We hire out welding tractors, torch stands and positioners. We need a screw-driven linear slide module: one motor-ready axis that sets a torch over the seam and weaves it, and that survives customers who don't own it.

1. Quantity 100 a year. Works cost aim: 400 euros each, without motor.
2. Usable stroke 110 mm. Our limit switches trip 3 mm before contact at each end.
3. Mounted level, it carries 15 kg centred on the carriage and sags no more than 0.1 mm anywhere in the stroke. It pushes or pulls 300 N, taken at the carriage's top face.
4. Speed 50 mm/s. Our motors give 0.4 N m up to 1,000 rpm.
5. End play when new: 0.1 mm at most.
6. Room without motor: 400 mm long, 150 mm wide, 60 mm high. Mass up to 5.5 kg, as one person rigs it overhead.
7. It stands on our flat machined plate, which supports its whole underside. Four M6 bolts come up from below, on 120 mm along the travel by 103 mm across.
8. Our motor bracket has a hollow spigot, 30 mm outside, 24 mm inside and 5 mm long, and four M5 screws on 45 mm across by 25 mm high, centred on the drive shaft. The coupling grips 25 mm of plain 10 mm shaft.
9. Carriage top flat and blank, at least 110 x 110 mm. We drill it for each job.
10. It weaves for whole shifts in grinding dust and travels in damp vans. The screw drive must take grease without dismantling.
11. Our workshop has hand tools, hot air and a small press. It must be able to change worn parts there, with no gauge setting afterwards.
12. Motor, switches, cables and guards are ours.

We expect a general machine builder: turning, milling, sawing, sheet work, welding and printing in house, with outside grinding, casting, plating and anodising, and the usual bearing and fastener dealers.

# The design

**What the torch asks of the axis**

The moving mass is 15 kg of payload and about 1.8 kg of carriage, or 165 N. The 300 N thrust acts at the carriage top and also tips the carriage. Weaving reverses that thrust all shift, so it must not rest on a small screw point, which would work loose. The hire trade adds two needs: parts that go back in line by themselves, and few places for dust.

**Which screw the motor can turn**

At 1,000 rpm, 50 mm/s needs a lead of at least 3 mm. A trapezoidal 16 x 4 screw is cheap, but at a friction coefficient of 0.1 it is about 45% efficient. It then needs 300 x 0.004 / (2π x 0.45) = 0.42 N m, more than the motor has.

A ball screw at about 90% needs 0.21 N m with the same lead, plus an estimated 0.05 N m of drag. A 10 mm lead would need 0.53 N m. I take a rolled 16 x 4 ball screw, class C7, which runs at 750 rpm for 50 mm/s.

The coupling settles the diameter. A 10 mm input end lets an M12 x 1 lock nut pass. The nut sits on a 12 mm journal, and a 16 mm screw then leaves the bearing a shoulder 2 mm high, less where the ball track runs out.

**Round shafts or profiled rails**

Two profiled rails with four blocks would be stiffer, but they cost more and need long, accurate seats. The 400 euro aim favours two plain shafts held at their ends, with four stock ball bushes.

The shafts span 270 mm. Taken as a single load at mid-span, 82 N per shaft gives FL³/48EI = 0.05 mm on 16 mm steel. A 12 mm shaft would sag 0.16 mm and fail, so 16 mm it is.

The bushes stand 83.2 mm apart between centres. Each carries 41 N of weight and 300 x 20.5 / 83.2 / 2 = 37 N from tipping, 78 N in all, against a rating of 774 N.

**Keeping it flat and short**

Screw and shafts lie at one height, 32 mm above the underside. Stacking them would use up the 60 mm. The shafts are 85 mm apart, because the drive bearing, an oval unit 63 mm wide, must fit between them. That leaves 3 mm on each side.

The drive bearing sits on the inner face of its plate, which frees the outer face for the motor bracket. The far bearing sits outside its plate. Inside, its 11.5 mm housing would cut the travel between contacts from 116.5 to 105 mm.

**Holding the screw against a reversing push**

Both bearings are stock oval flange units with self-aligning inserts, cheaper than a pair of angular contact bearings in a housing. Their grub screws alone should not carry a thrust that reverses with every weave. At the drive end a lock nut therefore clamps the inner ring against the screw's shoulder, through a sleeve that reaches into the plate. At 6 N m the clamp force is 6 / (0.2 x 0.012) = 2.5 kN, eight times the thrust.

The far shoulder stands 1 mm clear of its bearing, so length errors cannot load the pair at assembly.

**Alignment that survives a repair**

The bearing bolts have 1 mm of play in their holes and cannot centre anything. Each plate has a 26.98 mm spigot for the bearing's mouth, which is ordered bored to 27 H7. The spigot and both shaft bores are finished in one set-up.

Dowels in the base place the plates. The drive plate drops onto its two. The end plate has open slots and slides along the base onto the shafts until the slots meet their dowels. In each plate one seat is 1 mm wider across the slide, so errors in dowel pitch cannot jam it.

**Plate, bar and no tooling**

Base, plates and carriage are milled from aluminium 6061-T6. At 100 a year no die or pattern pays, and a casting would still need every bore machined. Steel is out on mass: the base alone would grow from 1.1 to 3.1 kg and take the slide to 6.7 kg. All four are anodised against damp, with bores and threads masked.

The shafts are bought as hardened, chromed h6 bar, then cut off and hard-turned at the ends. Spacers and clamp sleeve are turned from tube and bar.

**Carriage and customer interfaces**

The carriage is 127 x 127 x 41 mm and clears the base by 1.5 mm. It sweeps over the mounting holes, so these are tapped and the bolts come from below, 9 mm deep at most. The drive plate has a 30 mm register, 8 mm deep, which also houses the lock nut. The bracket's 24 mm bore passes over the nut's 20.8 mm corners.

The ball nut has wipers and a grease nipple; bushes and bearings have rubber seals. The slide has no cables or hoses.

**Order of assembly and repair**

1. Fit the nipple to the nut, then bushes, spacers and circlips to the carriage. The bushes are bedded in medium-strength retaining compound. Bolt the nut in.
2. Fit the drive bearing and both shafts to the drive plate, and lock the shafts. Slide the carriage on, then fit sleeve and lock nut. The group now lifts as one; keep it level, as the screw can be driven backwards.
3. Lower this group onto the base and bolt it down.
4. Slide on the end plate, bolt it, lock the shafts in it, and fit the far bearing last.

Repair runs backwards. Bushes come out with hot air and the press.

**Check against the brief**

- Cost: not costed; parts and hours must be priced before release. Round shafts, stock flange bearings and untooled milling serve it.
- Stroke: met on nominal sizes, 116.5 mm between contacts and 110.5 mm between switches. Only 0.5 mm is spare, so the length tolerances must still be added up, and the switches set with care.
- Payload sag: met by calculation, 0.05 mm of the 0.1 allowed.
- Thrust: to be tested. The bushes and the lock nut hold by calculation; the drive bearing, the weakest link, should take an estimated 1.2 kN along its axis.
- Speed and torque: to be tested. 50 mm/s takes 750 rpm and about 0.26 N m of the motor's 0.4, but the drag is an estimate.
- End play: not shown, and doubtful. The nut should have about 0.05 mm, and a ball bearing with normal clearance can add as much or more. A drive bearing with reduced clearance, or a nut with less play, must be specified, then tested.
- Room: met, 348 x 132 x 52.5 mm in 400 x 150 x 60.
- Mass: 4.7 kg estimated against 5.5, to be weighed.
- Mounting, bracket and coupling: met, with holes on 120 x 103 and 45 x 25 mm, and 31.5 mm of input shaft for the 25 mm grip. A coupling too wide for the bracket's bore leaves 6 mm for the bracket's wall.
- Carriage top: met, 127 mm square less small edge chamfers. Only 6.5 mm of metal lies over the bush bores, and less at the circlip grooves. Deep holes belong in the two strips 18 to 26 mm from the centre line.
- Dust, damp and shift work: to be tested. The nut takes grease in place; the screw relies on that grease against rust.
- Repair without gauges: to be tested. The screw ends and bearing mouths are made to order, so spares must be stocked.

Still open:

- The stops are rigid. The buyer's 0.4 N m motor stalls on them at 0.57 kN. A stronger one must be limited to 0.8 N m, which gives 1.1 kN, and a crash at speed can still dent the drive bearing. Buffers must be added, and the base lengthened to keep the stroke.
- Fits may offset the screw by about 0.04 mm, 0.09 mm at worst, against some 0.04 mm of play. They must be tightened until the worst case stays within it.
- The far bearing is locked to the screw. Warmed by 20 K, the aluminium base outgrows the screw by 285 x 11e-6 x 20 = 0.06 mm, which loads both bearings once their play is used up. The far ring needs a sliding lock, such as a dog-point screw in a keyway.
- Nothing shields shafts and screw from spatter. The buyer must say whether their guards will.
- The torch mount must be insulated, or welding current will pit the balls.
- The screw can be driven backwards, so upright use needs a motor brake.

design.py (build123d, millimetres) builds the pieces and their assembly, and ends with product, the parts list, where each made piece names the folder of its shop programs. Its other words: bodies: what moves as one, the first standing still; joins: how the copies of a body hold; joints: a tree, each at 0 in the pose drawn; stops: copies that meet at the end of a range; couples: gears, screws, belts and cables; order: each copy with the way it comes from, and how far; show: about six seconds of the product at work; carries: the load of its use; yearly: how many are made in a year; spec: the ratings, loads, sizes and flows of such a product; tools: tool points with their payload; unit: two parts of one bought reducer or screw.

FILE: design.py
"""Ball screw linear slide module: a bare axis for setting or weaving a welding torch."""
import math

from build123d import *


# Layout: x along the screw toward the input, z up from the underside of the base
AXIS_Z = 32  # height of the screw and of both shafts
SHAFT_SPAN = 85
CARRIAGE_X = -21.5  # where the middle of the carriage stands
EDGE = 0.3  # broken edges
LEAD_IN = 0.5  # chamfer at bores and shaft ends
CORNER_R = 0.5  # corners of base and end plates

# Base
BASE_L, BASE_W, BASE_T = 300, 132, 10
# The carriage sweeps over the mounting holes: they are tapped M6, and the host's bolts enter from below, 9 deep at most
MOUNT_X, MOUNT_Y = 120, 103
M6, M6_CLEAR = 6, 6.6  # ISO 273 medium
M5, M5_CLEAR, M5_CORE = 5, 5.5, 4.2

# End plate and drive plate
PLATE_T, PLATE_W, PLATE_H = 15, 127, 41.5
PLATE_X = (BASE_L - PLATE_T) / 2
PLATE_AXIS = AXIS_Z - BASE_T
CAP_SPAN = 114
CAP_L = 45
CAP_BORE_D, CAP_BORE_DEPTH = 11, 5.8  # takes an ISO 4762 M6 head, and keeps the screw's tip inside the base
SCREW_CLEAR = 18  # the ball screw's way through plates and carriage
DOWEL_D, DOWEL_L, DOWEL_SPAN, DOWEL_PROUD = 5, 16, 70, 7  # ISO 8734 m6, pressed into the base
DOWEL_PRESS_D = 4.97  # reamed under size in the base
DOWEL_SLIP_D, DOWEL_SLIP_DEPTH = 5.02, 8.5  # F7 in the plate
DOWEL_SLOT = 1  # one seat of each plate is so much wider across the slide, which takes up the pins' pitch error
DOWEL_DRILL_D, DOWEL_DRILL_DEPTH = 4.8, 9.5
SPIGOT_H, SPIGOT_PLAY = 1.5, 0.02  # centres the bearing's housing, and is cut in one setting with the shaft bores
SHAFT_LIP, SHAFT_VENT_D = 1, 12  # the shafts stop on a lip in the drive plate, whose hole lets air out and a drift in
# Seat for the host's motor bracket, on the outer face of the drive plate: a register of 30 H7, and four M5 holes
REGISTER_D, REGISTER_DEPTH = 30, 8  # also takes the lock nut and its box spanner
MOTOR_Y, MOTOR_Z, MOTOR_TAP_DEPTH, MOTOR_DRILL_DEPTH = 45, 25, 9, 11.5

# Guide shafts
SHAFT_D, SHAFT_PLAY = 16, 0.01  # h6 in bores of 16 H7
SHAFT_L = BASE_L - SHAFT_LIP
# The set screws' seats run all round and are alike at both ends, so a shaft fits any way; their ramps spare the bushes' lips
SEAT_FROM_END, SEAT_W, SEAT_DEPTH, SEAT_RAMP_ANGLE = 7, 5.5, 0.4, 30
SEAT_RAMP = SEAT_DEPTH / math.tan(math.radians(SEAT_RAMP_ANGLE))
SET_SCREW_L = 6

# Carriage
CARRIAGE_L, CARRIAGE_W, CARRIAGE_H = 127, 127, 41
CARRIAGE_CHAMFER = 0.8  # along its four long edges
NUT_SEAT_DEPTH = 31
NUT_BOLT_L, NUT_TAP_DEPTH, NUT_DRILL_DEPTH = 20, 15, 18

# Linear ball bush LM16UU, bedded in bores of 28 H7 with medium-strength retaining compound
BUSH_D, BUSH_L = 28, 37
BUSH_PLAY = 0.02  # the compound fills it
BUSH_RING_SPAN, BUSH_RING_W, BUSH_RING_D = 26.5, 1.6, 27  # grooves in the sleeve
BUSH_SEAL_D, BUSH_SEAL_T, BUSH_SEAL_SEAT = 25, 2, 2.5  # the seals lie a little inside the sleeve
LIP_L, LIP_T, LIP_PRESS = 0.8, 0.3, 0.1  # a seal's lip, drawn into what it wipes
BUSH_RACE_D, BUSH_CAGE_BORE = 22, 16.6
BUSH_BALL_D, BUSH_LOOPS, BUSH_LOOP_BALLS = 3.175, 5, 17
BUSH_ROW_L, BUSH_RETURN_R, BUSH_RETURN_ANGLE = 22, 10.3, 28  # the returning row lies clear of the shaft
BALL_PLAY = 0.02  # between a ball and its track

# Circlip DIN 472 28 x 1.2 and its groove
CLIP_T, CLIP_B, CLIP_LUG, CLIP_HOLE, CLIP_GAP = 1.2, 2.9, 4.8, 2, 5.4
GROOVE_D, GROOVE_W, GROOVE_LIP = 29.4, 1.3, 2.1
BUSH_RECESS = GROOVE_LIP + GROOVE_W

# Spacer between the two bushes of a shaft
SPACER_D, SPACER_BORE = 27.8, 22
SPACER_L = CARRIAGE_L - 2 * (BUSH_RECESS + BUSH_L)

# Oval flange bearing KFL001, 63 x 38 x 16: the plate's spigot centres it, and its bolts only clamp
UNIT_BOLT_SPAN, UNIT_HOLE = 48, 7
UNIT_BOLT_L = 16
UNIT_EAR_R, UNIT_FLANGE_D, UNIT_FLANGE_T = 7.5, 38, 5.5
UNIT_MOUTH_D = 27  # ordered bored H7, true to the insert's seat
UNIT_WAIST_D = 28  # the ears' straight sides aim at this circle
UNIT_BOSS_D, UNIT_H = 36, 11.5
UNIT_RELIEF_R = 7.2  # scallop in the boss, beside each bolt head
UNIT_NOTCH_W, UNIT_NOTCH_H, UNIT_NOTCH_ANGLE = 3.5, 1.5, 130  # notch in the back
INSERT_D, INSERT_W, INSERT_Z = 28, 8, 6  # spherical outer ring, and the height of its middle
INSERT_BORE, INSERT_SEAL_D, INSERT_SEAL_T = 23.5, 26, 1
INSERT_BALL_D, INSERT_BALLS, INSERT_PITCH_D = 4.76, 8, 20.4
COLLAR_D, COLLAR_FOOT, COLLAR_TOP = 17, 2, 16  # the extended inner ring
GRUB_D, GRUB_L, GRUB_Z, GRUB_APART = 3, 3, 13.4, 120
FAR_GRUB_ANGLE, DRIVE_GRUB_ANGLE = 65, 160  # where the first grub screw points

# Ball screw 16 x 4, right hand: rolled, and bought with its nut on and its ends machined
SCREW_D, LEAD = 16, 4
BALL_D, BALL_CIRCLE, TRACK_R = 2.381, 16.6, 1.22
JOURNAL_D, JOURNAL_PLAY = 12, 0.01  # h6, for the bearings
INPUT_D = 10
# The drive bearing locates the screw both ways: a lock nut clamps its inner ring against the shoulder, through a sleeve.
# The far bearing is locked where it comes to lie
FAR_GAP = 1
SLEEVE_D, SLEEVE_BORE, SLEEVE_L = 16, 12.2, 10
LOCK_PITCH, LOCK_THREAD_L, LOCK_RELIEF_D, LOCK_RELIEF_W = 1, 9, 10.5, 2  # M12 x 1, ends at the drive plate's outer face
LOCK_NUT_AF, LOCK_NUT_H = 18, 6  # ISO 4035
TAIL_KEY, TAIL_KEY_DEPTH = 5, 5  # hexagon socket that holds the screw while the lock nut is tightened
INPUT_L, TAIL_PROUD = 31.5, 0.5  # beyond the drive plate, beyond the far collar
FAR_UNIT_X = -PLATE_X - PLATE_T / 2  # on the outer face of the far plate
DRIVE_UNIT_X = PLATE_X - PLATE_T / 2  # on the inner face of the drive plate
THREAD_X = FAR_UNIT_X - COLLAR_FOOT + FAR_GAP
THREAD_L = DRIVE_UNIT_X - COLLAR_TOP - THREAD_X
TAIL_L = FAR_GAP + COLLAR_TOP - COLLAR_FOOT + TAIL_PROUD
JOURNAL_L = COLLAR_TOP + PLATE_T  # with the lock nut's thread
SLEEVE_X = DRIVE_UNIT_X - COLLAR_FOOT

# Flanged ball nut SFU1604, to DIN 69051
NUT_D, NUT_PLAY, NUT_BODY_L, NUT_BORE = 28, 0.02, 30, 17  # g6 in a seat of 28 H7
FLANGE_D, FLANGE_T, FLANGE_FLATS = 48, 10, 40
NUT_BOLT_CIRCLE, NUT_BOLT_ANGLES, NUT_SPARE_ANGLES = 38, (45, 135, 225, 315), (0, 180)
WIPER_D, WIPER_T, WIPER_BORE, WIPER_SCREW_D, WIPER_SCREW_L = 22, 4.5, 16.2, 3, 2.8
PORT_ANGLE, PORT_DEPTH, PORT_WAY_D, PORT_WAY_Z = 202.5, 7.5, 1.5, 3.5  # M6 grease port, below the axis
DEFLECTOR_D, CROSS_ANGLE, CROSS_LIFT = 9, 26, 1  # the balls cross the crest within 26 degrees to each side
CIRCUIT_TURNS, CIRCUIT_BALLS = (-540, -1140, -1740), 22  # degrees along the thread from the flange's seat
NUT_X = CARRIAGE_X + CARRIAGE_L / 2

# Grease nipple DIN 71412 C M6, 90 degrees. It faces the input; with the carriage at the far end, the gun's coupler comes in beside the screw
NIPPLE_THREAD_L, NIPPLE_AF, NIPPLE_H, NIPPLE_HEAD_Z, NIPPLE_WAY_D, NIPPLE_BALL_D = 5.5, 9, 12.5, 8, 2.5, 2
NIPPLE_HEAD = [(3, 0), (3, 4.5), (2.45, 5.9), (2.45, 7.3), (3.25, 8.3), (3.25, 9.4), (1.6, 12)]  # radius, length

# Socket screws: thread: (head diameter, head height, key) to ISO 4762; key to ISO 4026
CAP_HEADS = {M5: (8.5, 5, 4), M6: (10, 6, 5)}
SET_KEYS = {3: 1.5, 5: 2.5}
KNURLS, KNURL_DEPTH, KNURL_R = 24, 0.1, 1.5  # straight knurl round the heads

# Travel: the carriage meets the far plate, or the nut bolts meet the drive bearing. The host's limits keep 3 short of each, and the host guards these gaps.
# The stops are rigid, so the host limits its motor to 0.8 N m: 1.1 kN of thrust, within the drive bearing's axial limit of 1.2
TRAVEL_MIN = -PLATE_X + PLATE_T / 2 - (CARRIAGE_X - CARRIAGE_L / 2)
TRAVEL_MAX = DRIVE_UNIT_X - UNIT_H - (NUT_X + FLANGE_T + CAP_HEADS[M5][1])
DEGREES_PER_MM = -360 / LEAD

UP = (Align.CENTER, Align.CENTER, Align.MIN)
DOWN = (Align.CENTER, Align.CENTER, Align.MAX)


def pair(span):
    return (-span / 2, span / 2)


def polar(r, angle, z=0):
    return Vector(r * math.cos(math.radians(angle)), r * math.sin(math.radians(angle)), z)


def radial(r, angle, z):
    """A place at radius r whose z axis points away from the piece's axis."""
    return Plane(polar(r, angle, z), x_dir=(0, 0, 1), z_dir=polar(1, angle)).location


def along(x, y=0, way=1, z=AXIS_Z):
    """A place whose z axis lies along the slide (way: toward the input or away), and whose y axis points up."""
    return Plane((x, y, z), x_dir=(0, way, 0), z_dir=(way, 0, 0)).location


def screwed(angle):
    """A place so many degrees further along the ball thread."""
    return Pos(0, 0, LEAD * angle / 360) * Rot(0, 0, angle)


BASE_MOUNT_HOLES = [(x, y) for x in pair(MOUNT_X) for y in pair(MOUNT_Y)]
BASE_CAP_HOLES = [(x, y) for x in (-PLATE_X, PLATE_X) for y in pair(CAP_SPAN)]
BASE_DOWEL_HOLES = [(x, y) for x in (-PLATE_X, PLATE_X) for y in pair(DOWEL_SPAN)]
NUT_BOLT_HOLES = [tuple(polar(NUT_BOLT_CIRCLE / 2, a))[:2] for a in NUT_BOLT_ANGLES]
MOTOR_HOLES = [(y, z) for y in pair(MOTOR_Y) for z in pair(MOTOR_Z)]
# The end plate's dowel slots, as (x, y, width): both end where their dowel stops the plate
DOWEL_SLOTS = [(wider / 2, y, DOWEL_SLIP_D + wider) for y, wider in zip(pair(DOWEL_SPAN), (0, DOWEL_SLOT))]
WIPER_SCREW_PLACES = [(90, WIPER_T / 2 - NUT_BODY_L), (270, FLANGE_T - WIPER_T / 2)]  # angle, z

NUT_PLACE = along(NUT_X)
NIPPLE_PLACE = NUT_PLACE * radial(FLANGE_D / 2, PORT_ANGLE, FLANGE_T / 2)
SCREW_PLACE = along(THREAD_X) * Rot(0, 0, (THREAD_X - NUT_X) / LEAD * 360)  # turned so that its track meets the nut's
UNIT_PLACES = [along(x, way=-1) for x in (FAR_UNIT_X, DRIVE_UNIT_X)]
COLLAR_PLACES = [unit * Rot(0, 0, angle) for unit, angle in zip(UNIT_PLACES, (FAR_GRUB_ANGLE, DRIVE_GRUB_ANGLE))]
GRUB_PLACES = [collar * radial(JOURNAL_D / 2 + GRUB_L, angle, GRUB_Z) for collar in COLLAR_PLACES for angle in (0, GRUB_APART)]
BUSH_PLACES = [along(CARRIAGE_X + way * (CARRIAGE_L / 2 - BUSH_RECESS - BUSH_L), y, way) for way in (-1, 1) for y in pair(SHAFT_SPAN)]


# ---------------------------------------------------------------- made pieces


def make_base():
    with BuildPart() as base:
        Box(BASE_L, BASE_W, BASE_T, align=UP)
        fillet(base.edges().filter_by(Axis.Z), CORNER_R)
        with Locations(*BASE_MOUNT_HOLES, *BASE_CAP_HOLES):
            Hole(M6 / 2)  # tapped M6
        with Locations(*BASE_DOWEL_HOLES):
            Hole(DOWEL_PRESS_D / 2)
        faces = base.faces().sort_by(Axis.Z)
        chamfer(faces[0].edges() + faces[-1].edges(), EDGE)
    return base.part


def plate_body():
    """What both plates share. It stands on z = 0, and carries its bearing on the -x face."""
    face = PLATE_T / 2
    with BuildPart() as plate:
        Box(PLATE_T, PLATE_W, PLATE_H, align=UP)
        fillet(plate.edges().filter_by(Axis.X), CORNER_R)
        faces = plate.faces().sort_by(Axis.X)
        chamfer(faces[0].edges() + faces[-1].edges(), EDGE)
        with Locations(along(-face, 0, -1, PLATE_AXIS)):
            Cylinder((UNIT_MOUTH_D - SPIGOT_PLAY) / 2, SPIGOT_H, align=UP)
        chamfer(plate.faces().sort_by(Axis.X)[0].edges(), EDGE)
        with Locations(along(-face - SPIGOT_H, 0, -1, PLATE_AXIS)):
            CounterSinkHole(SCREW_CLEAR / 2, SCREW_CLEAR / 2 + LEAD_IN, PLATE_T + SPIGOT_H, 90)
        with Locations(*[along(way * face, y, way, PLATE_AXIS) for way in (-1, 1) for y in pair(UNIT_BOLT_SPAN)]):
            CounterSinkHole(M6 / 2, M6 / 2 + EDGE, PLATE_T, 90)  # tapped M6 for the bearing bolts
        with Locations(*[(0, y, PLATE_H) for y in pair(CAP_SPAN)]):
            CounterBoreHole(M6_CLEAR / 2, CAP_BORE_D / 2, CAP_BORE_DEPTH)
            CounterSinkHole(CAP_BORE_D / 2, CAP_BORE_D / 2 + EDGE, CAP_BORE_DEPTH, 90)
        with Locations(*[(0, y, PLATE_H) for y in pair(SHAFT_SPAN)]):
            CounterSinkHole(M5 / 2, M5 / 2 + EDGE, PLATE_H - PLATE_AXIS, 90)  # tapped M5 for the set screws
    return plate.part


def make_end_plate():
    """At the far end. It slides along the base onto the shafts, until the ends of its slots meet the dowels."""
    face, body = PLATE_T / 2, plate_body()
    with BuildPart() as plate:
        add(body)
        with Locations(*[along(way * face, y, way, PLATE_AXIS) for way in (-1, 1) for y in pair(SHAFT_SPAN)]):
            CounterSinkHole(SHAFT_D / 2, SHAFT_D / 2 + LEAD_IN, PLATE_T, 90)
        with Locations(along(face, 0, 1, PLATE_AXIS)):
            CounterSinkHole(SCREW_CLEAR / 2, SCREW_CLEAR / 2 + LEAD_IN, PLATE_T, 90)
        with BuildSketch():  # dowel slots, open and flared toward the inner face
            for x, y, width in DOWEL_SLOTS:
                SlotCenterPoint((face, y), (x, y), width)
                with Locations((face, y)):
                    RegularPolygon(width / 2 + LEAD_IN, 4)
        extrude(amount=DOWEL_SLIP_DEPTH, mode=Mode.SUBTRACT)
    return plate.part


def make_drive_plate():
    """At the input end. The shafts stop in it, and its +x face takes the host's motor bracket."""
    face, body = PLATE_T / 2, plate_body()
    with BuildPart() as plate:
        add(body)
        with Locations(*[along(-face, y, -1, PLATE_AXIS) for y in pair(SHAFT_SPAN)]):
            CounterSinkHole(SHAFT_D / 2, SHAFT_D / 2 + LEAD_IN, PLATE_T - SHAFT_LIP, 90)
            Hole(SHAFT_VENT_D / 2)
        with Locations(along(face, 0, 1, PLATE_AXIS)):
            CounterSinkHole(REGISTER_D / 2, REGISTER_D / 2 + LEAD_IN, REGISTER_DEPTH, 90)
            with Locations(*MOTOR_HOLES):
                CounterSinkHole(M5 / 2, M5 / 2 + EDGE, MOTOR_TAP_DEPTH, 90)  # tapped M5
                Hole(M5_CORE / 2, MOTOR_DRILL_DEPTH)
        with Locations(*[Location((0, y, 0), (180, 0, 0)) for y in pair(DOWEL_SPAN)]):
            Hole(DOWEL_DRILL_D / 2, DOWEL_DRILL_DEPTH)
        with Locations(Location((0, -DOWEL_SPAN / 2, 0), (180, 0, 0))):
            CounterSinkHole(DOWEL_SLIP_D / 2, DOWEL_SLIP_D / 2 + LEAD_IN, DOWEL_SLIP_DEPTH, 90)
        for width, depth, taper in ((DOWEL_SLIP_D, DOWEL_SLIP_DEPTH, 0), (DOWEL_SLIP_D + 2 * LEAD_IN, LEAD_IN, 45)):  # the slot and its lead-in
            with BuildSketch():
                with Locations((0, DOWEL_SPAN / 2)):
                    SlotCenterToCenter(DOWEL_SLOT, width, rotation=90)
            extrude(amount=depth, taper=taper, mode=Mode.SUBTRACT)
    return plate.part


def make_carriage():
    """Centred on the screw's axis. The nut seats on the +x face."""
    end = CARRIAGE_L / 2
    with BuildPart() as carriage:
        Box(CARRIAGE_L, CARRIAGE_W, CARRIAGE_H)
        chamfer(carriage.edges().filter_by(Axis.X), CARRIAGE_CHAMFER)
        faces = carriage.faces().sort_by(Axis.X)
        chamfer(faces[0].edges() + faces[-1].edges(), EDGE)
        for way in (-1, 1):
            with Locations(*[along(way * end, y, way, 0) for y in pair(SHAFT_SPAN)]):
                CounterSinkHole(BUSH_D / 2, BUSH_D / 2 + EDGE, CARRIAGE_L, 90)
            with Locations(*[along(way * (end - GROOVE_LIP), y, way, 0) for y in pair(SHAFT_SPAN)]):
                Cylinder(GROOVE_D / 2, GROOVE_W, align=DOWN, mode=Mode.SUBTRACT)
        with Locations(along(-end, 0, -1, 0)):
            CounterSinkHole(SCREW_CLEAR / 2, SCREW_CLEAR / 2 + LEAD_IN, CARRIAGE_L, 90)
        with Locations(along(end, 0, 1, 0)):
            CounterSinkHole(NUT_D / 2, NUT_D / 2 + LEAD_IN, NUT_SEAT_DEPTH, 90)
            with Locations(*NUT_BOLT_HOLES):
                CounterSinkHole(M5 / 2, M5 / 2 + EDGE, NUT_TAP_DEPTH, 90)  # tapped M5
                Hole(M5_CORE / 2, NUT_DRILL_DEPTH)
    return carriage.part


def make_guide_shaft():
    """Along z about its middle."""
    r, floor = (SHAFT_D - SHAFT_PLAY) / 2, SHAFT_D / 2 - SEAT_DEPTH
    with BuildPart() as shaft:
        Cylinder(r, SHAFT_L)
        chamfer(shaft.edges().filter_by(GeomType.CIRCLE), LEAD_IN)
        with BuildSketch(Plane.XZ):
            with Locations(*[(floor, z) for z in pair(SHAFT_L - 2 * SEAT_FROM_END)]):
                Polygon((0, SEAT_W / 2), (0, -SEAT_W / 2), (SEAT_DEPTH, -SEAT_W / 2 - SEAT_RAMP), (SEAT_DEPTH, SEAT_W / 2 + SEAT_RAMP), align=None)
        revolve(axis=Axis.Z, mode=Mode.SUBTRACT)
    return shaft.part


def make_bush_spacer():
    with BuildPart() as spacer:
        Cylinder(SPACER_D / 2, SPACER_L, align=UP)
        Hole(SPACER_BORE / 2)
        chamfer(spacer.edges().filter_by(GeomType.CIRCLE), EDGE)
    return spacer.part


def make_clamp_sleeve():
    with BuildPart() as sleeve:
        Cylinder(SLEEVE_D / 2, SLEEVE_L, align=UP)
        Hole(SLEEVE_BORE / 2)
        chamfer(sleeve.edges().filter_by(GeomType.CIRCLE), EDGE)
    return sleeve.part


# ---------------------------------------------------------------- ball screw and nut, bought as a set


def ball_track():
    """One turn of the ball track, from half a lead under z = 0 to half a lead over it."""
    turn = Helix(LEAD, LEAD, BALL_CIRCLE / 2, center=(0, 0, -LEAD / 2))
    with BuildPart() as track:
        with BuildSketch(Plane.XZ):
            with Locations((BALL_CIRCLE / 2, -LEAD / 2)):
                Circle(TRACK_R)
        sweep(path=turn, is_frenet=True)
    return track.part


def circuit_point(angle):
    """A ball's centre, -180 to 180 degrees from its deflector, which lifts it over the crest and one lead back."""
    t = min(max((angle + CROSS_ANGLE) / (2 * CROSS_ANGLE), 0), 1)
    back = t**3 * (10 - 15 * t + 6 * t * t)
    return polar(BALL_CIRCLE / 2 + CROSS_LIFT * math.sin(math.pi * t), angle, LEAD * (angle / 360 + 0.5 - back))


def make_ball_screw():
    """Along z, with the far shoulder on z = 0 and the input end uppermost."""
    track, journal = ball_track(), (JOURNAL_D - JOURNAL_PLAY) / 2
    with BuildPart() as screw:
        Cylinder(SCREW_D / 2, THREAD_L, align=UP, rotation=(0, 0, 90))
        with Locations(*[(0, 0, k * LEAD) for k in range(math.ceil(THREAD_L / LEAD) + 1)]):
            add(track, mode=Mode.SUBTRACT)
        Cylinder(journal, TAIL_L, align=DOWN)
        with Locations((0, 0, THREAD_L)):
            Cylinder(journal, JOURNAL_L - LOCK_THREAD_L - LOCK_RELIEF_W, align=UP)
        with Locations((0, 0, THREAD_L + JOURNAL_L)):
            Cylinder(LOCK_RELIEF_D / 2, LOCK_THREAD_L + LOCK_RELIEF_W, align=DOWN)
            Cylinder(JOURNAL_D / 2, LOCK_THREAD_L, align=DOWN)  # the lock nut's thread
        chamfer(screw.edges().filter_by(GeomType.CIRCLE).sort_by(Axis.Z)[-1], LEAD_IN)
        with Locations((0, 0, THREAD_L + JOURNAL_L)):
            Cylinder(INPUT_D / 2, INPUT_L, align=UP)
        ends = screw.edges().filter_by(GeomType.CIRCLE).sort_by(Axis.Z)
        chamfer([ends[0], ends[-1]], LEAD_IN)
        with BuildSketch(Plane.XY.offset(-TAIL_L)):
            RegularPolygon(TAIL_KEY / 2, 6, major_radius=False)
        extrude(amount=TAIL_KEY_DEPTH, mode=Mode.SUBTRACT)
    return screw.part


def make_ball_nut():
    """The flange's seat lies on z = 0, the body below it."""
    track = ball_track()
    with BuildPart() as nut:
        with BuildSketch():
            Circle(FLANGE_D / 2)
            Rectangle(FLANGE_D + 1, FLANGE_FLATS, mode=Mode.INTERSECT)
            with Locations(*[polar(NUT_BOLT_CIRCLE / 2, a) for a in NUT_BOLT_ANGLES + NUT_SPARE_ANGLES]):
                Circle(M5_CLEAR / 2, mode=Mode.SUBTRACT)
        extrude(amount=FLANGE_T)
        Cylinder((NUT_D - NUT_PLAY) / 2, NUT_BODY_L, align=DOWN)
        chamfer(nut.edges().sort_by(Axis.Z)[0], LEAD_IN)
        Cylinder(NUT_BORE / 2, 3 * NUT_BODY_L, rotation=(0, 0, 45), mode=Mode.SUBTRACT)
        with Locations((0, 0, -NUT_BODY_L), (0, 0, FLANGE_T)):
            Cylinder(WIPER_D / 2, 2 * WIPER_T, mode=Mode.SUBTRACT)
        with Locations(*[(0, 0, k * LEAD) for k in range(-(NUT_BODY_L // LEAD), FLANGE_T // LEAD + 1)]):
            add(track, mode=Mode.SUBTRACT)
        with Locations(*[screwed(turn) * radial(0, 0, 0) for turn in CIRCUIT_TURNS]):
            Cylinder(DEFLECTOR_D / 2, NUT_D, align=UP, mode=Mode.SUBTRACT)
        with Locations(*[radial(0, angle, z) for angle, z in WIPER_SCREW_PLACES]):
            Cylinder(WIPER_SCREW_D / 2, FLANGE_D, align=UP, mode=Mode.SUBTRACT)
        with Locations(radial(FLANGE_D / 2, PORT_ANGLE, FLANGE_T / 2)):
            Hole(M6 / 2, PORT_DEPTH)
        with Locations(radial(FLANGE_D / 2 - PORT_DEPTH, PORT_ANGLE, PORT_WAY_Z)):
            Cylinder(PORT_WAY_D / 2, FLANGE_D / 2 - PORT_DEPTH, align=DOWN, mode=Mode.SUBTRACT)
    return nut.part


def make_nut_balls():
    """One closed circuit, with its deflector on +x."""
    path = Spline(*[circuit_point(a) for a in range(-180, 180, 4)], periodic=True)
    with BuildPart() as balls:
        with Locations(*[path @ (k / CIRCUIT_BALLS) for k in range(CIRCUIT_BALLS)]):
            Sphere(BALL_D / 2)
    return balls.part


def make_deflector():
    """Drawn about the nut's axis, in a window on +x."""
    path = Spline(*[circuit_point(a) for a in range(-40, 41, 5)])
    with BuildPart() as deflector:
        with Locations(radial(0, 0, 0)):
            Cylinder(DEFLECTOR_D / 2, NUT_D, align=UP)
        Cylinder(NUT_D / 2 - EDGE, NUT_D, rotation=(0, 0, 180), mode=Mode.INTERSECT)
        Cylinder(NUT_BORE / 2, NUT_D, rotation=(0, 0, 180), mode=Mode.SUBTRACT)
        with BuildSketch(Plane(path @ 0, z_dir=path % 0)):
            Circle(TRACK_R + 4 * BALL_PLAY)
        sweep(path=path, is_frenet=True, mode=Mode.SUBTRACT)
    return deflector.part


def make_wiper():
    with BuildPart() as wiper:
        Cylinder(WIPER_D / 2, WIPER_T, align=UP)
        Hole(WIPER_BORE / 2)
    return wiper.part


def make_grease_nipple():
    """Its hexagon stands on z = 0, and its head points to +x."""
    tip = NIPPLE_HEAD[-1][1]
    with BuildPart() as nipple:
        Cylinder(M6 / 2, NIPPLE_THREAD_L, align=DOWN)
        chamfer(nipple.edges().sort_by(Axis.Z)[0], LEAD_IN)
        with BuildSketch():
            RegularPolygon(NIPPLE_AF / 2, 6, major_radius=False, rotation=30)
        extrude(amount=NIPPLE_H)
        with BuildSketch(Plane.XY.offset(NIPPLE_HEAD_Z)):
            Polygon((0, 0), (tip, 0), *[(x, r) for r, x in reversed(NIPPLE_HEAD)], align=None)
        revolve(axis=Axis((0, 0, NIPPLE_HEAD_Z), (1, 0, 0)))
        with Locations(radial(tip, 0, NIPPLE_HEAD_Z)):
            Hole(NIPPLE_BALL_D / 2, LEAD_IN)  # the mouth, shut by a ball
        with Locations((0, 0, NIPPLE_HEAD_Z)):
            Cylinder(NIPPLE_WAY_D / 2, NIPPLE_HEAD_Z + NIPPLE_THREAD_L, align=DOWN, mode=Mode.SUBTRACT)
    return nipple.part


# ---------------------------------------------------------------- linear ball bush, bought


def bush_loop():
    """The path of one ball loop: a loaded row on the shaft, and a returning row beside it."""
    loaded = polar((SHAFT_D + BUSH_BALL_D) / 2 + BALL_PLAY, 0, BUSH_L / 2)
    back = polar(BUSH_RETURN_R, BUSH_RETURN_ANGLE, BUSH_L / 2)
    across = back - loaded
    with BuildSketch(Plane((loaded + back) / 2, x_dir=(0, 0, 1), z_dir=across.cross(Vector(0, 0, 1)))) as loop:
        SlotCenterToCenter(BUSH_ROW_L, across.length)
    return loop.sketch.wire()


def bush_channel():
    path = bush_loop()
    with BuildPart() as channel:
        with BuildSketch(Plane(path @ 0, z_dir=path % 0)):
            Circle(BUSH_BALL_D / 2 + BALL_PLAY)
        sweep(path=path)
    return channel.part


def make_bush_sleeve():
    channel = bush_channel()
    with BuildPart() as sleeve:
        Cylinder((BUSH_D - BUSH_PLAY) / 2, BUSH_L, align=UP)
        chamfer(sleeve.edges().filter_by(GeomType.CIRCLE), EDGE)
        with Locations(*[(0, 0, BUSH_L / 2 + z) for z in pair(BUSH_RING_SPAN - BUSH_RING_W)]):
            Cylinder(BUSH_D, BUSH_RING_W, mode=Mode.SUBTRACT)
            Cylinder(BUSH_RING_D / 2, BUSH_RING_W)
        Cylinder(BUSH_RACE_D / 2, BUSH_L, align=UP, rotation=(0, 0, -BUSH_RETURN_ANGLE), mode=Mode.SUBTRACT)
        with Locations((0, 0, 0), (0, 0, BUSH_L)):
            Cylinder(BUSH_SEAL_D / 2, 2 * BUSH_SEAL_SEAT, mode=Mode.SUBTRACT)
        with PolarLocations(0, BUSH_LOOPS):
            add(channel, mode=Mode.SUBTRACT)
    return sleeve.part


def make_bush_cage():
    channel = bush_channel()
    with BuildPart() as cage:
        with Locations(Location((0, 0, BUSH_L / 2), (0, 0, -BUSH_RETURN_ANGLE))):
            Cylinder(BUSH_RACE_D / 2, BUSH_L - 2 * BUSH_SEAL_SEAT)
            Hole(BUSH_CAGE_BORE / 2)
        with PolarLocations(0, BUSH_LOOPS):
            add(channel, mode=Mode.SUBTRACT)
    return cage.part


def make_lip_seal(d, shaft_d, t):
    """For the bushes and the bearings; its middle plane lies on z = 0."""
    tip, root = shaft_d / 2 - LIP_PRESS, shaft_d / 2 + LIP_L
    with BuildPart() as seal:
        with BuildSketch(Plane.XZ):
            Polygon((tip, -LIP_T / 2), (root, -t / 2), (d / 2, -t / 2), (d / 2, t / 2), (root, t / 2), (tip, LIP_T / 2), align=None)
        revolve(axis=Axis.Z)
    return seal.part


def make_bush_balls():
    path = bush_loop()
    with BuildPart() as balls:
        with PolarLocations(0, BUSH_LOOPS):
            with Locations(*[path @ (k / BUSH_LOOP_BALLS) for k in range(BUSH_LOOP_BALLS)]):
                Sphere(BUSH_BALL_D / 2)
    return balls.part


def make_circlip():
    """As it sits in its groove, with the gap at -y."""
    outer = GROOVE_D / 2
    reach, across = outer - CLIP_LUG + CLIP_HOLE, CLIP_GAP / 2 + CLIP_HOLE
    turn = math.asin(across / reach)
    with BuildPart() as ring:
        with BuildSketch() as flat:
            Circle(outer + CLIP_B)
            with Locations((0, -0.2 * CLIP_B)):
                Circle(outer - 0.8 * CLIP_B, mode=Mode.SUBTRACT)  # the ring thins toward its lugs
            with Locations(Rot(0, 0, math.degrees(turn))):
                with Locations((-CLIP_GAP / 4, -outer)):
                    Rectangle(2 * CLIP_HOLE + CLIP_GAP / 2, 2 * CLIP_LUG)
            mirror(about=Plane.YZ)
            Circle(outer, mode=Mode.INTERSECT)
            Rectangle(CLIP_GAP, 2 * outer, align=(Align.CENTER, Align.MAX), mode=Mode.SUBTRACT)
            fillet(flat.vertices(), 0.2 * CLIP_B)
            with Locations(*[(x, -reach * math.cos(turn)) for x in (-across, across)]):
                Circle(CLIP_HOLE / 2, mode=Mode.SUBTRACT)  # for the pliers
        extrude(amount=CLIP_T)
    return ring.part


# ---------------------------------------------------------------- flange bearing, bought: its back on z = 0, its bolts on x


def make_bearing_housing():
    ears = [(x, 0) for x in pair(UNIT_BOLT_SPAN)]
    flank = math.degrees(math.acos((UNIT_WAIST_D / 2 - UNIT_EAR_R) / (UNIT_BOLT_SPAN / 2)))
    with BuildPart() as housing:
        with BuildSketch():
            Circle(UNIT_BOSS_D / 2)
            with Locations(*ears):
                Circle(UNIT_RELIEF_R, mode=Mode.SUBTRACT)
        extrude(amount=UNIT_H)
        with BuildSketch():
            tip, root = Vector(UNIT_BOLT_SPAN / 2, 0) + polar(UNIT_EAR_R, flank), polar(UNIT_WAIST_D / 2, flank)
            Polygon((root.X, -root.Y), (tip.X, -tip.Y), (tip.X, tip.Y), (root.X, root.Y), align=None)
            mirror(about=Plane.YZ)
            Circle(UNIT_FLANGE_D / 2)
            with Locations(*ears):
                Circle(UNIT_EAR_R)
                Circle(UNIT_HOLE / 2, mode=Mode.SUBTRACT)
        extrude(amount=UNIT_FLANGE_T)
        with Locations((0, 0, INSERT_Z)):
            Sphere(INSERT_D / 2, mode=Mode.SUBTRACT)  # the insert swivels in this seat
        Hole(UNIT_MOUTH_D / 2)
        with Locations(Rot(180, 0, 0)):
            CounterSinkHole(UNIT_MOUTH_D / 2, UNIT_MOUTH_D / 2 + EDGE, SPIGOT_H, 90)  # leads the spigot in
        with Locations(radial(0, UNIT_NOTCH_ANGLE, 0)):
            Box(2 * UNIT_NOTCH_H, UNIT_NOTCH_W, UNIT_FLANGE_D, align=UP, mode=Mode.SUBTRACT)
    return housing.part


def make_bearing_outer_ring():
    with BuildPart() as ring:
        with Locations((0, 0, INSERT_Z)):
            Sphere(INSERT_D / 2)
            Cylinder(INSERT_D, INSERT_W, mode=Mode.INTERSECT)
            Hole(INSERT_BORE / 2)
            Torus(INSERT_PITCH_D / 2, INSERT_BALL_D / 2 + BALL_PLAY, mode=Mode.SUBTRACT)
        with Locations(*[(0, 0, INSERT_Z + z) for z in pair(INSERT_W)]):
            Cylinder(INSERT_SEAL_D / 2, 2 * INSERT_SEAL_T, mode=Mode.SUBTRACT)
    return ring.part


def make_bearing_balls():
    with BuildPart() as balls:
        with Locations((0, 0, INSERT_Z)):
            with PolarLocations(INSERT_PITCH_D / 2, INSERT_BALLS):
                Sphere(INSERT_BALL_D / 2)
    return balls.part


def make_bearing_inner_ring():
    with BuildPart() as ring:
        with Locations((0, 0, COLLAR_FOOT)):
            Cylinder(COLLAR_D / 2, COLLAR_TOP - COLLAR_FOOT, align=UP)
        Hole(JOURNAL_D / 2)
        chamfer(ring.edges().filter_by(GeomType.CIRCLE), EDGE)
        with Locations((0, 0, INSERT_Z)):
            Torus(INSERT_PITCH_D / 2, INSERT_BALL_D / 2 + BALL_PLAY, mode=Mode.SUBTRACT)
        with Locations(*[radial(0, angle, GRUB_Z) for angle in (0, GRUB_APART)]):
            Cylinder(GRUB_D / 2, COLLAR_D, align=UP, mode=Mode.SUBTRACT)
    return ring.part


# ---------------------------------------------------------------- fasteners


def make_cap_screw(d, length):
    """ISO 4762."""
    head_d, head_h, key = CAP_HEADS[d]
    with BuildPart() as screw:
        Cylinder(head_d / 2, head_h, align=UP)
        Cylinder(d / 2, length, align=DOWN)
        ends = screw.edges().filter_by(GeomType.CIRCLE).sort_by(Axis.Z)
        chamfer([ends[0], ends[-1]], 0.1 * d)
        with BuildSketch(Plane.XY.offset(0.1 * d)):
            with PolarLocations(head_d / 2 - KNURL_DEPTH + KNURL_R, KNURLS):
                Circle(KNURL_R)
        extrude(amount=head_h, mode=Mode.SUBTRACT)
        with BuildSketch(Plane.XY.offset(head_h)):
            RegularPolygon(key / 2, 6, major_radius=False)
        extrude(amount=-0.55 * head_h, mode=Mode.SUBTRACT)
        with Locations((0, 0, head_h)):
            Cone(0.45 * key, 0.6 * key, 0.15 * key, align=DOWN, mode=Mode.SUBTRACT)  # leads the key in
    return screw.part


def make_set_screw(d, length):
    """ISO 4026."""
    with BuildPart() as screw:
        Cylinder(d / 2, length, align=DOWN)
        chamfer(screw.edges().sort_by(Axis.Z)[0], 0.12 * d)
        with BuildSketch():
            RegularPolygon(SET_KEYS[d] / 2, 6, major_radius=False)
        extrude(amount=-0.4 * length, mode=Mode.SUBTRACT)
    return screw.part


def make_lock_nut():
    """ISO 4035."""
    with BuildPart() as nut:
        Cylinder(0.6 * LOCK_NUT_AF, LOCK_NUT_H, align=UP)
        chamfer(nut.edges().filter_by(GeomType.CIRCLE), 0.12 * LOCK_NUT_AF)
        with BuildSketch():
            RegularPolygon(LOCK_NUT_AF / 2, 6, major_radius=False)
            Circle(JOURNAL_D / 2, mode=Mode.SUBTRACT)
        extrude(amount=LOCK_NUT_H, mode=Mode.INTERSECT)
    return nut.part


def make_dowel():
    """ISO 8734."""
    with BuildPart() as dowel:
        Cylinder(DOWEL_D / 2, DOWEL_L, align=UP)
        chamfer(dowel.edges().filter_by(GeomType.CIRCLE), LEAD_IN)
    return dowel.part

if __name__ == "__main__":
    shaft, spacer, circlip, dowel = make_guide_shaft(), make_bush_spacer(), make_circlip(), make_dowel()
    sleeve, cage, bush_balls = make_bush_sleeve(), make_bush_cage(), make_bush_balls()
    bush_seal = make_lip_seal(BUSH_SEAL_D, SHAFT_D, BUSH_SEAL_T)
    housing, outer_ring, inner_ring, bearing_balls = make_bearing_housing(), make_bearing_outer_ring(), make_bearing_inner_ring(), make_bearing_balls()
    bearing_seal = make_lip_seal(INSERT_SEAL_D, COLLAR_D, INSERT_SEAL_T)
    nut_balls, deflector, wiper = make_nut_balls(), make_deflector(), make_wiper()
    cap_screw, nut_bolt, bearing_bolt = make_cap_screw(M6, CAP_L), make_cap_screw(M5, NUT_BOLT_L), make_cap_screw(M6, UNIT_BOLT_L)
    set_screw, grub_screw, wiper_screw = make_set_screw(M5, SET_SCREW_L), make_set_screw(GRUB_D, GRUB_L), make_set_screw(WIPER_SCREW_D, WIPER_SCREW_L)

    assembly = Compound(children=[
        Location() * make_base(),  # Base-1
        Pos(-PLATE_X, 0, BASE_T) * make_end_plate(),  # End plate-1
        Pos(PLATE_X, 0, BASE_T) * make_drive_plate(),  # Drive plate-1
        *[Pos(x, y, BASE_T + DOWEL_PROUD - DOWEL_L) * dowel for x, y in BASE_DOWEL_HOLES],  # Dowel
        *[Pos(x, y, BASE_T + PLATE_H - CAP_BORE_DEPTH) * cap_screw for x, y in BASE_CAP_HOLES],  # Plate screw
        *[along(-SHAFT_LIP / 2, y) * shaft for y in pair(SHAFT_SPAN)],  # Guide shaft
        *[Pos(x, y, AXIS_Z + SHAFT_D / 2 - SEAT_DEPTH + SET_SCREW_L) * set_screw for x in (-PLATE_X, PLATE_X) for y in pair(SHAFT_SPAN)],  # Shaft set screw
        *[unit * housing for unit in UNIT_PLACES],  # Bearing housing
        *[unit * outer_ring for unit in UNIT_PLACES],  # Bearing outer ring
        *[unit * bearing_balls for unit in UNIT_PLACES],  # Bearing balls
        *[unit * Pos(0, 0, INSERT_Z + z) * bearing_seal for unit in UNIT_PLACES for z in pair(INSERT_W - INSERT_SEAL_T)],  # Bearing seal
        *[unit * Pos(x, 0, UNIT_FLANGE_T) * bearing_bolt for unit in UNIT_PLACES for x in pair(UNIT_BOLT_SPAN)],  # Bearing bolt
        *[collar * inner_ring for collar in COLLAR_PLACES],  # Bearing inner ring
        *[place * grub_screw for place in GRUB_PLACES],  # Bearing grub screw
        SCREW_PLACE * make_ball_screw(),  # Ball screw-1
        along(SLEEVE_X) * make_clamp_sleeve(),  # Clamp sleeve-1
        along(SLEEVE_X + SLEEVE_L) * make_lock_nut(),  # Lock nut-1
        Pos(CARRIAGE_X, 0, AXIS_Z) * make_carriage(),  # Carriage-1
        *[bush * sleeve for bush in BUSH_PLACES],  # Ball bush
        *[bush * cage for bush in BUSH_PLACES],  # Bush cage
        *[bush * bush_balls for bush in BUSH_PLACES],  # Bush balls
        *[bush * Pos(0, 0, BUSH_L / 2 + z) * bush_seal for bush in BUSH_PLACES for z in pair(BUSH_L - 2 * BUSH_SEAL_SEAT + BUSH_SEAL_T)],  # Bush seal
        *[bush * Pos(0, 0, BUSH_L) * circlip for bush in BUSH_PLACES],  # Circlip
        *[along(CARRIAGE_X - SPACER_L / 2, y) * spacer for y in pair(SHAFT_SPAN)],  # Bush spacer
        NUT_PLACE * make_ball_nut(),  # Ball nut-1
        *[NUT_PLACE * screwed(turn) * nut_balls for turn in CIRCUIT_TURNS],  # Nut balls
        *[NUT_PLACE * screwed(turn) * deflector for turn in CIRCUIT_TURNS],  # Deflector
        *[NUT_PLACE * Pos(0, 0, z) * wiper for z in (-NUT_BODY_L, FLANGE_T - WIPER_T)],  # Wiper
        *[NUT_PLACE * radial(WIPER_D / 2 + WIPER_SCREW_L, angle, z) * wiper_screw for angle, z in WIPER_SCREW_PLACES],  # Wiper screw
        NIPPLE_PLACE * make_grease_nipple(),  # Grease nipple-1
        *[NUT_PLACE * Pos(x, y, FLANGE_T) * nut_bolt for x, y in NUT_BOLT_HOLES],  # Nut bolt
    ])


def copies(name, *numbers):
    return [f"{name}-{n}" for n in numbers]


def bush_unit(n):
    return [f"Ball bush-{n}", f"Bush cage-{n}", f"Bush balls-{n}", *copies("Bush seal", 2 * n - 1, 2 * n)]


def bearing_unit(n):
    return [f"Bearing housing-{n}", f"Bearing outer ring-{n}", f"Bearing balls-{n}", f"Bearing inner ring-{n}", *copies("Bearing seal", 2 * n - 1, 2 * n)]


def way_out(place):
    """The way from which a screw comes to that place."""
    return list(Plane(place).z_dir)


def grub_step(n):
    return {"put": [f"Bearing grub screw-{n}"], "from": way_out(GRUB_PLACES[n - 1]), "travel": 10}


def tapped(d, pitch, start, end):
    return {"male": False, "d": d, "pitch": pitch, "from": list(start), "to": list(end)}


def threaded(d, pitch, top, length):
    """An outside thread on the z axis."""
    return {"male": True, "d": d, "pitch": pitch, "from": [0, 0, top - length], "to": [0, 0, top]}


NUT_UNIT = ["Ball nut-1", *copies("Nut balls", 1, 2, 3), *copies("Deflector", 1, 2, 3), *copies("Wiper", 1, 2), *copies("Wiper screw", 1, 2)]
SCREW_SET = f"ball screw and flanged nut SFU1604, 16 x 4, C7, thread {THREAD_L:g} long, ends machined to 12 h6, M12 x 1 and 10 h7, 9.5 kN"
BUSH = "linear ball bush LM16UU, 16 x 28 x 37, 774 N"
BEARING = "miniature oval flange bearing unit KFL001, shaft 12, bolts 48 apart, mouth bored 27 H7"
ALUMINIUM, SATIN, MATT = "aluminium 6061-T6", "#b9b6aa anodised aluminium", "#a9a9a7 anodised aluminium"
FROM_INPUT, FROM_FAR_END, FROM_ABOVE = [1, 0, 0], [-1, 0, 0], [0, 0, 1]

# Electrics: none. The module is sold as a bare axis; motor, limit switches and stop circuit belong to the host machine.
product = {
    "name": "Ball screw linear slide module",
    "yearly": 100,
    "pieces": {
        "Base": {"folder": "base", "material": ALUMINIUM, "finish": MATT},
        "End plate": {"folder": "end_plate", "material": ALUMINIUM, "finish": SATIN},
        "Drive plate": {"folder": "drive_plate", "material": ALUMINIUM, "finish": SATIN},
        "Carriage": {"folder": "carriage", "material": ALUMINIUM, "finish": SATIN},
        "Guide shaft": {"folder": "guide_shaft", "material": "hardened shaft steel", "finish": "chrome"},
        "Bush spacer": {"folder": "bush_spacer", "material": ALUMINIUM, "finish": "aluminium"},
        "Clamp sleeve": {"folder": "clamp_sleeve", "material": "free-cutting steel 11SMnPb30", "finish": "blackened steel"},
        "Ball screw": {"bought": SCREW_SET, "material": "induction-hardened steel", "finish": "polished steel", "grams": 445,
                       "threads": [threaded(JOURNAL_D, LOCK_PITCH, THREAD_L + JOURNAL_L, LOCK_THREAD_L)]},
        "Lock nut": {"bought": f"ISO4035 M{JOURNAL_D}x{LOCK_PITCH}", "finish": "zinc steel"},
        "Ball nut": {"bought": SCREW_SET, "material": "case-hardened steel", "finish": "dark grey steel", "grams": 165,
                     "threads": [tapped(M6, 1, polar(FLANGE_D / 2, PORT_ANGLE, FLANGE_T / 2), polar(FLANGE_D / 2 - PORT_DEPTH, PORT_ANGLE, FLANGE_T / 2))]},
        "Nut balls": {"bought": SCREW_SET, "material": "bearing steel", "finish": "bright steel", "grams": 1.2},
        "Deflector": {"bought": SCREW_SET, "material": "acetal (POM)", "finish": "orange plastic", "grams": 0.4},
        "Wiper": {"bought": SCREW_SET, "material": "acetal (POM)", "finish": "white plastic", "grams": 1.1},
        "Wiper screw": {"bought": SCREW_SET, "material": "steel", "finish": "blackened steel", "grams": 0.1},
        "Grease nipple": {"bought": "grease nipple M6, DIN 71412 C, 90 degrees", "material": "zinc steel", "finish": "zinc steel", "grams": 8.3,
                          "threads": [threaded(M6, 1, 0, NIPPLE_THREAD_L)]},
        "Ball bush": {"bought": BUSH, "material": "bearing steel", "finish": "ground steel", "grams": 52},
        "Bush cage": {"bought": BUSH, "material": "acetal (POM)", "finish": "black plastic", "grams": 4},
        "Bush balls": {"bought": BUSH, "material": "bearing steel", "finish": "bright steel", "grams": 12},
        "Bush seal": {"bought": BUSH, "material": "rubber NBR", "finish": "black rubber", "grams": 1},
        "Circlip": {"bought": "bore circlip DIN 472 28 x 1.2, groove 29.4 x 1.3", "material": "spring steel", "finish": "blackened spring steel", "grams": 1.8},
        "Bearing housing": {"bought": BEARING, "material": "zinc", "finish": "light grey paint", "grams": 48},
        "Bearing outer ring": {"bought": BEARING, "material": "bearing steel", "finish": "ground steel", "grams": 8},
        "Bearing inner ring": {"bought": BEARING, "material": "bearing steel", "finish": "polished steel", "grams": 11,
                               "threads": [tapped(GRUB_D, 0.5, polar(JOURNAL_D / 2, a, GRUB_Z), polar(COLLAR_D / 2, a, GRUB_Z)) for a in (0, GRUB_APART)]},
        "Bearing balls": {"bought": BEARING, "material": "bearing steel", "finish": "bright steel", "grams": 3.5},
        "Bearing seal": {"bought": BEARING, "material": "rubber NBR", "finish": "black rubber", "grams": 0.4},
        "Bearing grub screw": {"bought": f"ISO4026 M{GRUB_D}x{GRUB_L}", "finish": "blackened steel"},  # these come with the bearing
        "Plate screw": {"bought": f"ISO4762 M6x{CAP_L}", "finish": "zinc steel"},
        "Nut bolt": {"bought": f"ISO4762 M5x{NUT_BOLT_L}", "finish": "zinc steel"},
        "Bearing bolt": {"bought": f"ISO4762 M6x{UNIT_BOLT_L}", "finish": "zinc steel"},
        "Shaft set screw": {"bought": f"ISO4026 M5x{SET_SCREW_L}", "finish": "blackened steel"},
        "Dowel": {"bought": "hardened dowel pin 5 m6 x 16, steel, ISO 8734", "material": "hardened steel, 60 HRC", "finish": "ground steel", "grams": 2.5},
    },
    "bodies": {
        "frame": ["Base-1"],
        "screw": ["Ball screw-1", "Clamp sleeve-1", "Lock nut-1", *copies("Bearing inner ring", 1, 2), *copies("Bearing grub screw", 1, 2, 3, 4)],
        "carriage": ["Carriage-1", *NUT_UNIT, "Grease nipple-1", *copies("Nut bolt", 1, 2, 3, 4), *copies("Circlip", 1, 2, 3, 4), *copies("Bush spacer", 1, 2),
                     *[part for n in (1, 2, 3, 4) for part in bush_unit(n)]],
    },
    "joins": [
        *[[pin, "Base-1", "press"] for pin in copies("Dowel", 1, 2, 3, 4)],
        *[[bush, "Carriage-1", "glue"] for bush in copies("Ball bush", 1, 2, 3, 4)],  # retaining compound in the bare bores; spacers and circlips place the bushes
        *[[clip, "Carriage-1", "snap"] for clip in copies("Circlip", 1, 2, 3, 4)],  # squeezed with pliers, and let go in the groove
    ],
    "joints": [
        {"name": "travel", "type": "slide", "on": "frame", "moves": "carriage", "at": [CARRIAGE_X, 0, AXIS_Z], "axis": [1, 0, 0], "range": [TRAVEL_MIN, TRAVEL_MAX]},
        {"name": "input", "type": "hinge", "on": "frame", "moves": "screw", "at": [DRIVE_UNIT_X - INSERT_Z, 0, AXIS_Z], "axis": [1, 0, 0],
         "range": [TRAVEL_MAX * DEGREES_PER_MM, TRAVEL_MIN * DEGREES_PER_MM]},
    ],
    "couples": [{"follows": "travel", "drive": "input", "ratio": 1 / DEGREES_PER_MM, "between": ["Ball nut-1", "Ball screw-1"], "unit": True}],
    "stops": [
        {"joint": "travel", "at": TRAVEL_MIN, "between": ["Carriage-1", "End plate-1"]},
        {"joint": "travel", "at": TRAVEL_MAX, "between": ["Nut bolt-1", "Bearing housing-2"]},
    ],
    "tools": [{"on": "Carriage-1", "at": [CARRIAGE_X, 0, AXIS_Z + CARRIAGE_H / 2], "payload_kg": 15}],
    "carries": [{"on": ["Carriage-1"], "newtons": 150}],
    # Screws and the lock nut go in with medium thread locker, since weaving shakes them. Each is fully tightened at its step:
    # M6 to 8 N m, nut bolts to 5, lock nut to 6, set screws to 2, grub screws to 0.5. Pilots align the screw, and nothing is adjusted later
    "order": [
        {"group": "screw", "steps": [
            {"put": ["Ball screw-1", *NUT_UNIT]},
            {"put": ["Grease nipple-1"], "from": way_out(NIPPLE_PLACE), "travel": 10},  # while its head can still swing round
        ]},
        {"group": "carriage", "steps": [
            {"put": ["Carriage-1"]},
            # Each bush enters at its own end, so that its compound stays on it; the first pair on a stepped mandrel that stops on the face
            {"put": bush_unit(1) + bush_unit(2), "from": FROM_FAR_END, "travel": 45},
            {"put": copies("Circlip", 1, 2), "from": FROM_FAR_END, "travel": 10},
            {"put": copies("Bush spacer", 1, 2), "from": FROM_INPUT, "travel": 95},
            {"put": bush_unit(3) + bush_unit(4), "from": FROM_INPUT, "travel": 45},
            {"put": copies("Circlip", 3, 4), "from": FROM_INPUT, "travel": 10},
            {"put": ["@screw"], "from": FROM_INPUT, "travel": 215},
            {"put": copies("Nut bolt", 1, 2, 3, 4), "from": FROM_INPUT, "travel": 25},
        ]},
        # Shafts and screw are locked to the drive plate, so that nothing can slide off when the slide is lifted
        {"group": "slide", "steps": [
            {"put": ["Drive plate-1"]},
            {"put": bearing_unit(2), "from": FROM_FAR_END, "travel": 20},
            {"put": copies("Bearing bolt", 3, 4), "from": FROM_FAR_END, "travel": 25},
            {"put": copies("Guide shaft", 1, 2), "from": FROM_FAR_END, "travel": 30},
            {"put": copies("Shaft set screw", 3, 4), "from": FROM_ABOVE, "travel": 20},
            {"put": ["@carriage"], "from": FROM_FAR_END, "travel": 340},
            {"put": ["Clamp sleeve-1"], "from": FROM_INPUT, "travel": 55},
            {"put": ["Lock nut-1"], "from": FROM_INPUT, "travel": 45},
            *[grub_step(n) for n in (3, 4)],
        ]},
        {"put": ["Base-1"]},
        {"put": copies("Dowel", 1, 2, 3, 4), "from": FROM_ABOVE, "travel": 20},
        {"put": ["@slide"], "from": FROM_ABOVE, "travel": 40},  # onto the two dowels of the drive end
        {"put": copies("Plate screw", 3, 4), "from": FROM_ABOVE, "travel": 55},
        {"put": ["End plate-1"], "from": FROM_FAR_END, "travel": 40},
        {"put": copies("Plate screw", 1, 2), "from": FROM_ABOVE, "travel": 55},
        {"put": copies("Shaft set screw", 1, 2), "from": FROM_ABOVE, "travel": 20},
        {"put": bearing_unit(1), "from": FROM_FAR_END, "travel": 25},
        {"put": copies("Bearing bolt", 1, 2), "from": FROM_FAR_END, "travel": 25},
        *[grub_step(n) for n in (1, 2)],
    ],
    "show": [{"move": {"input": mm * DEGREES_PER_MM}, "seconds": seconds}
             for mm, seconds in ((63, 1.4), (-47, 2.4), (12, 1.2), (-12, 0.6), (12, 0.6), (0, 0.4))],
    "spec": {
        "size": [TAIL_L + THREAD_L + JOURNAL_L + INPUT_L, BASE_W, AXIS_Z + CARRIAGE_H / 2],
        "grams": 4700,
        "work": [{"drive": "input", "by": "motor", "out": "travel", "travel": 110, "newtons": 300}],
        "loads": [{"on": "Carriage-1", "newtons": 300, "way": way} for way in (FROM_INPUT, FROM_FAR_END)],
    },
}
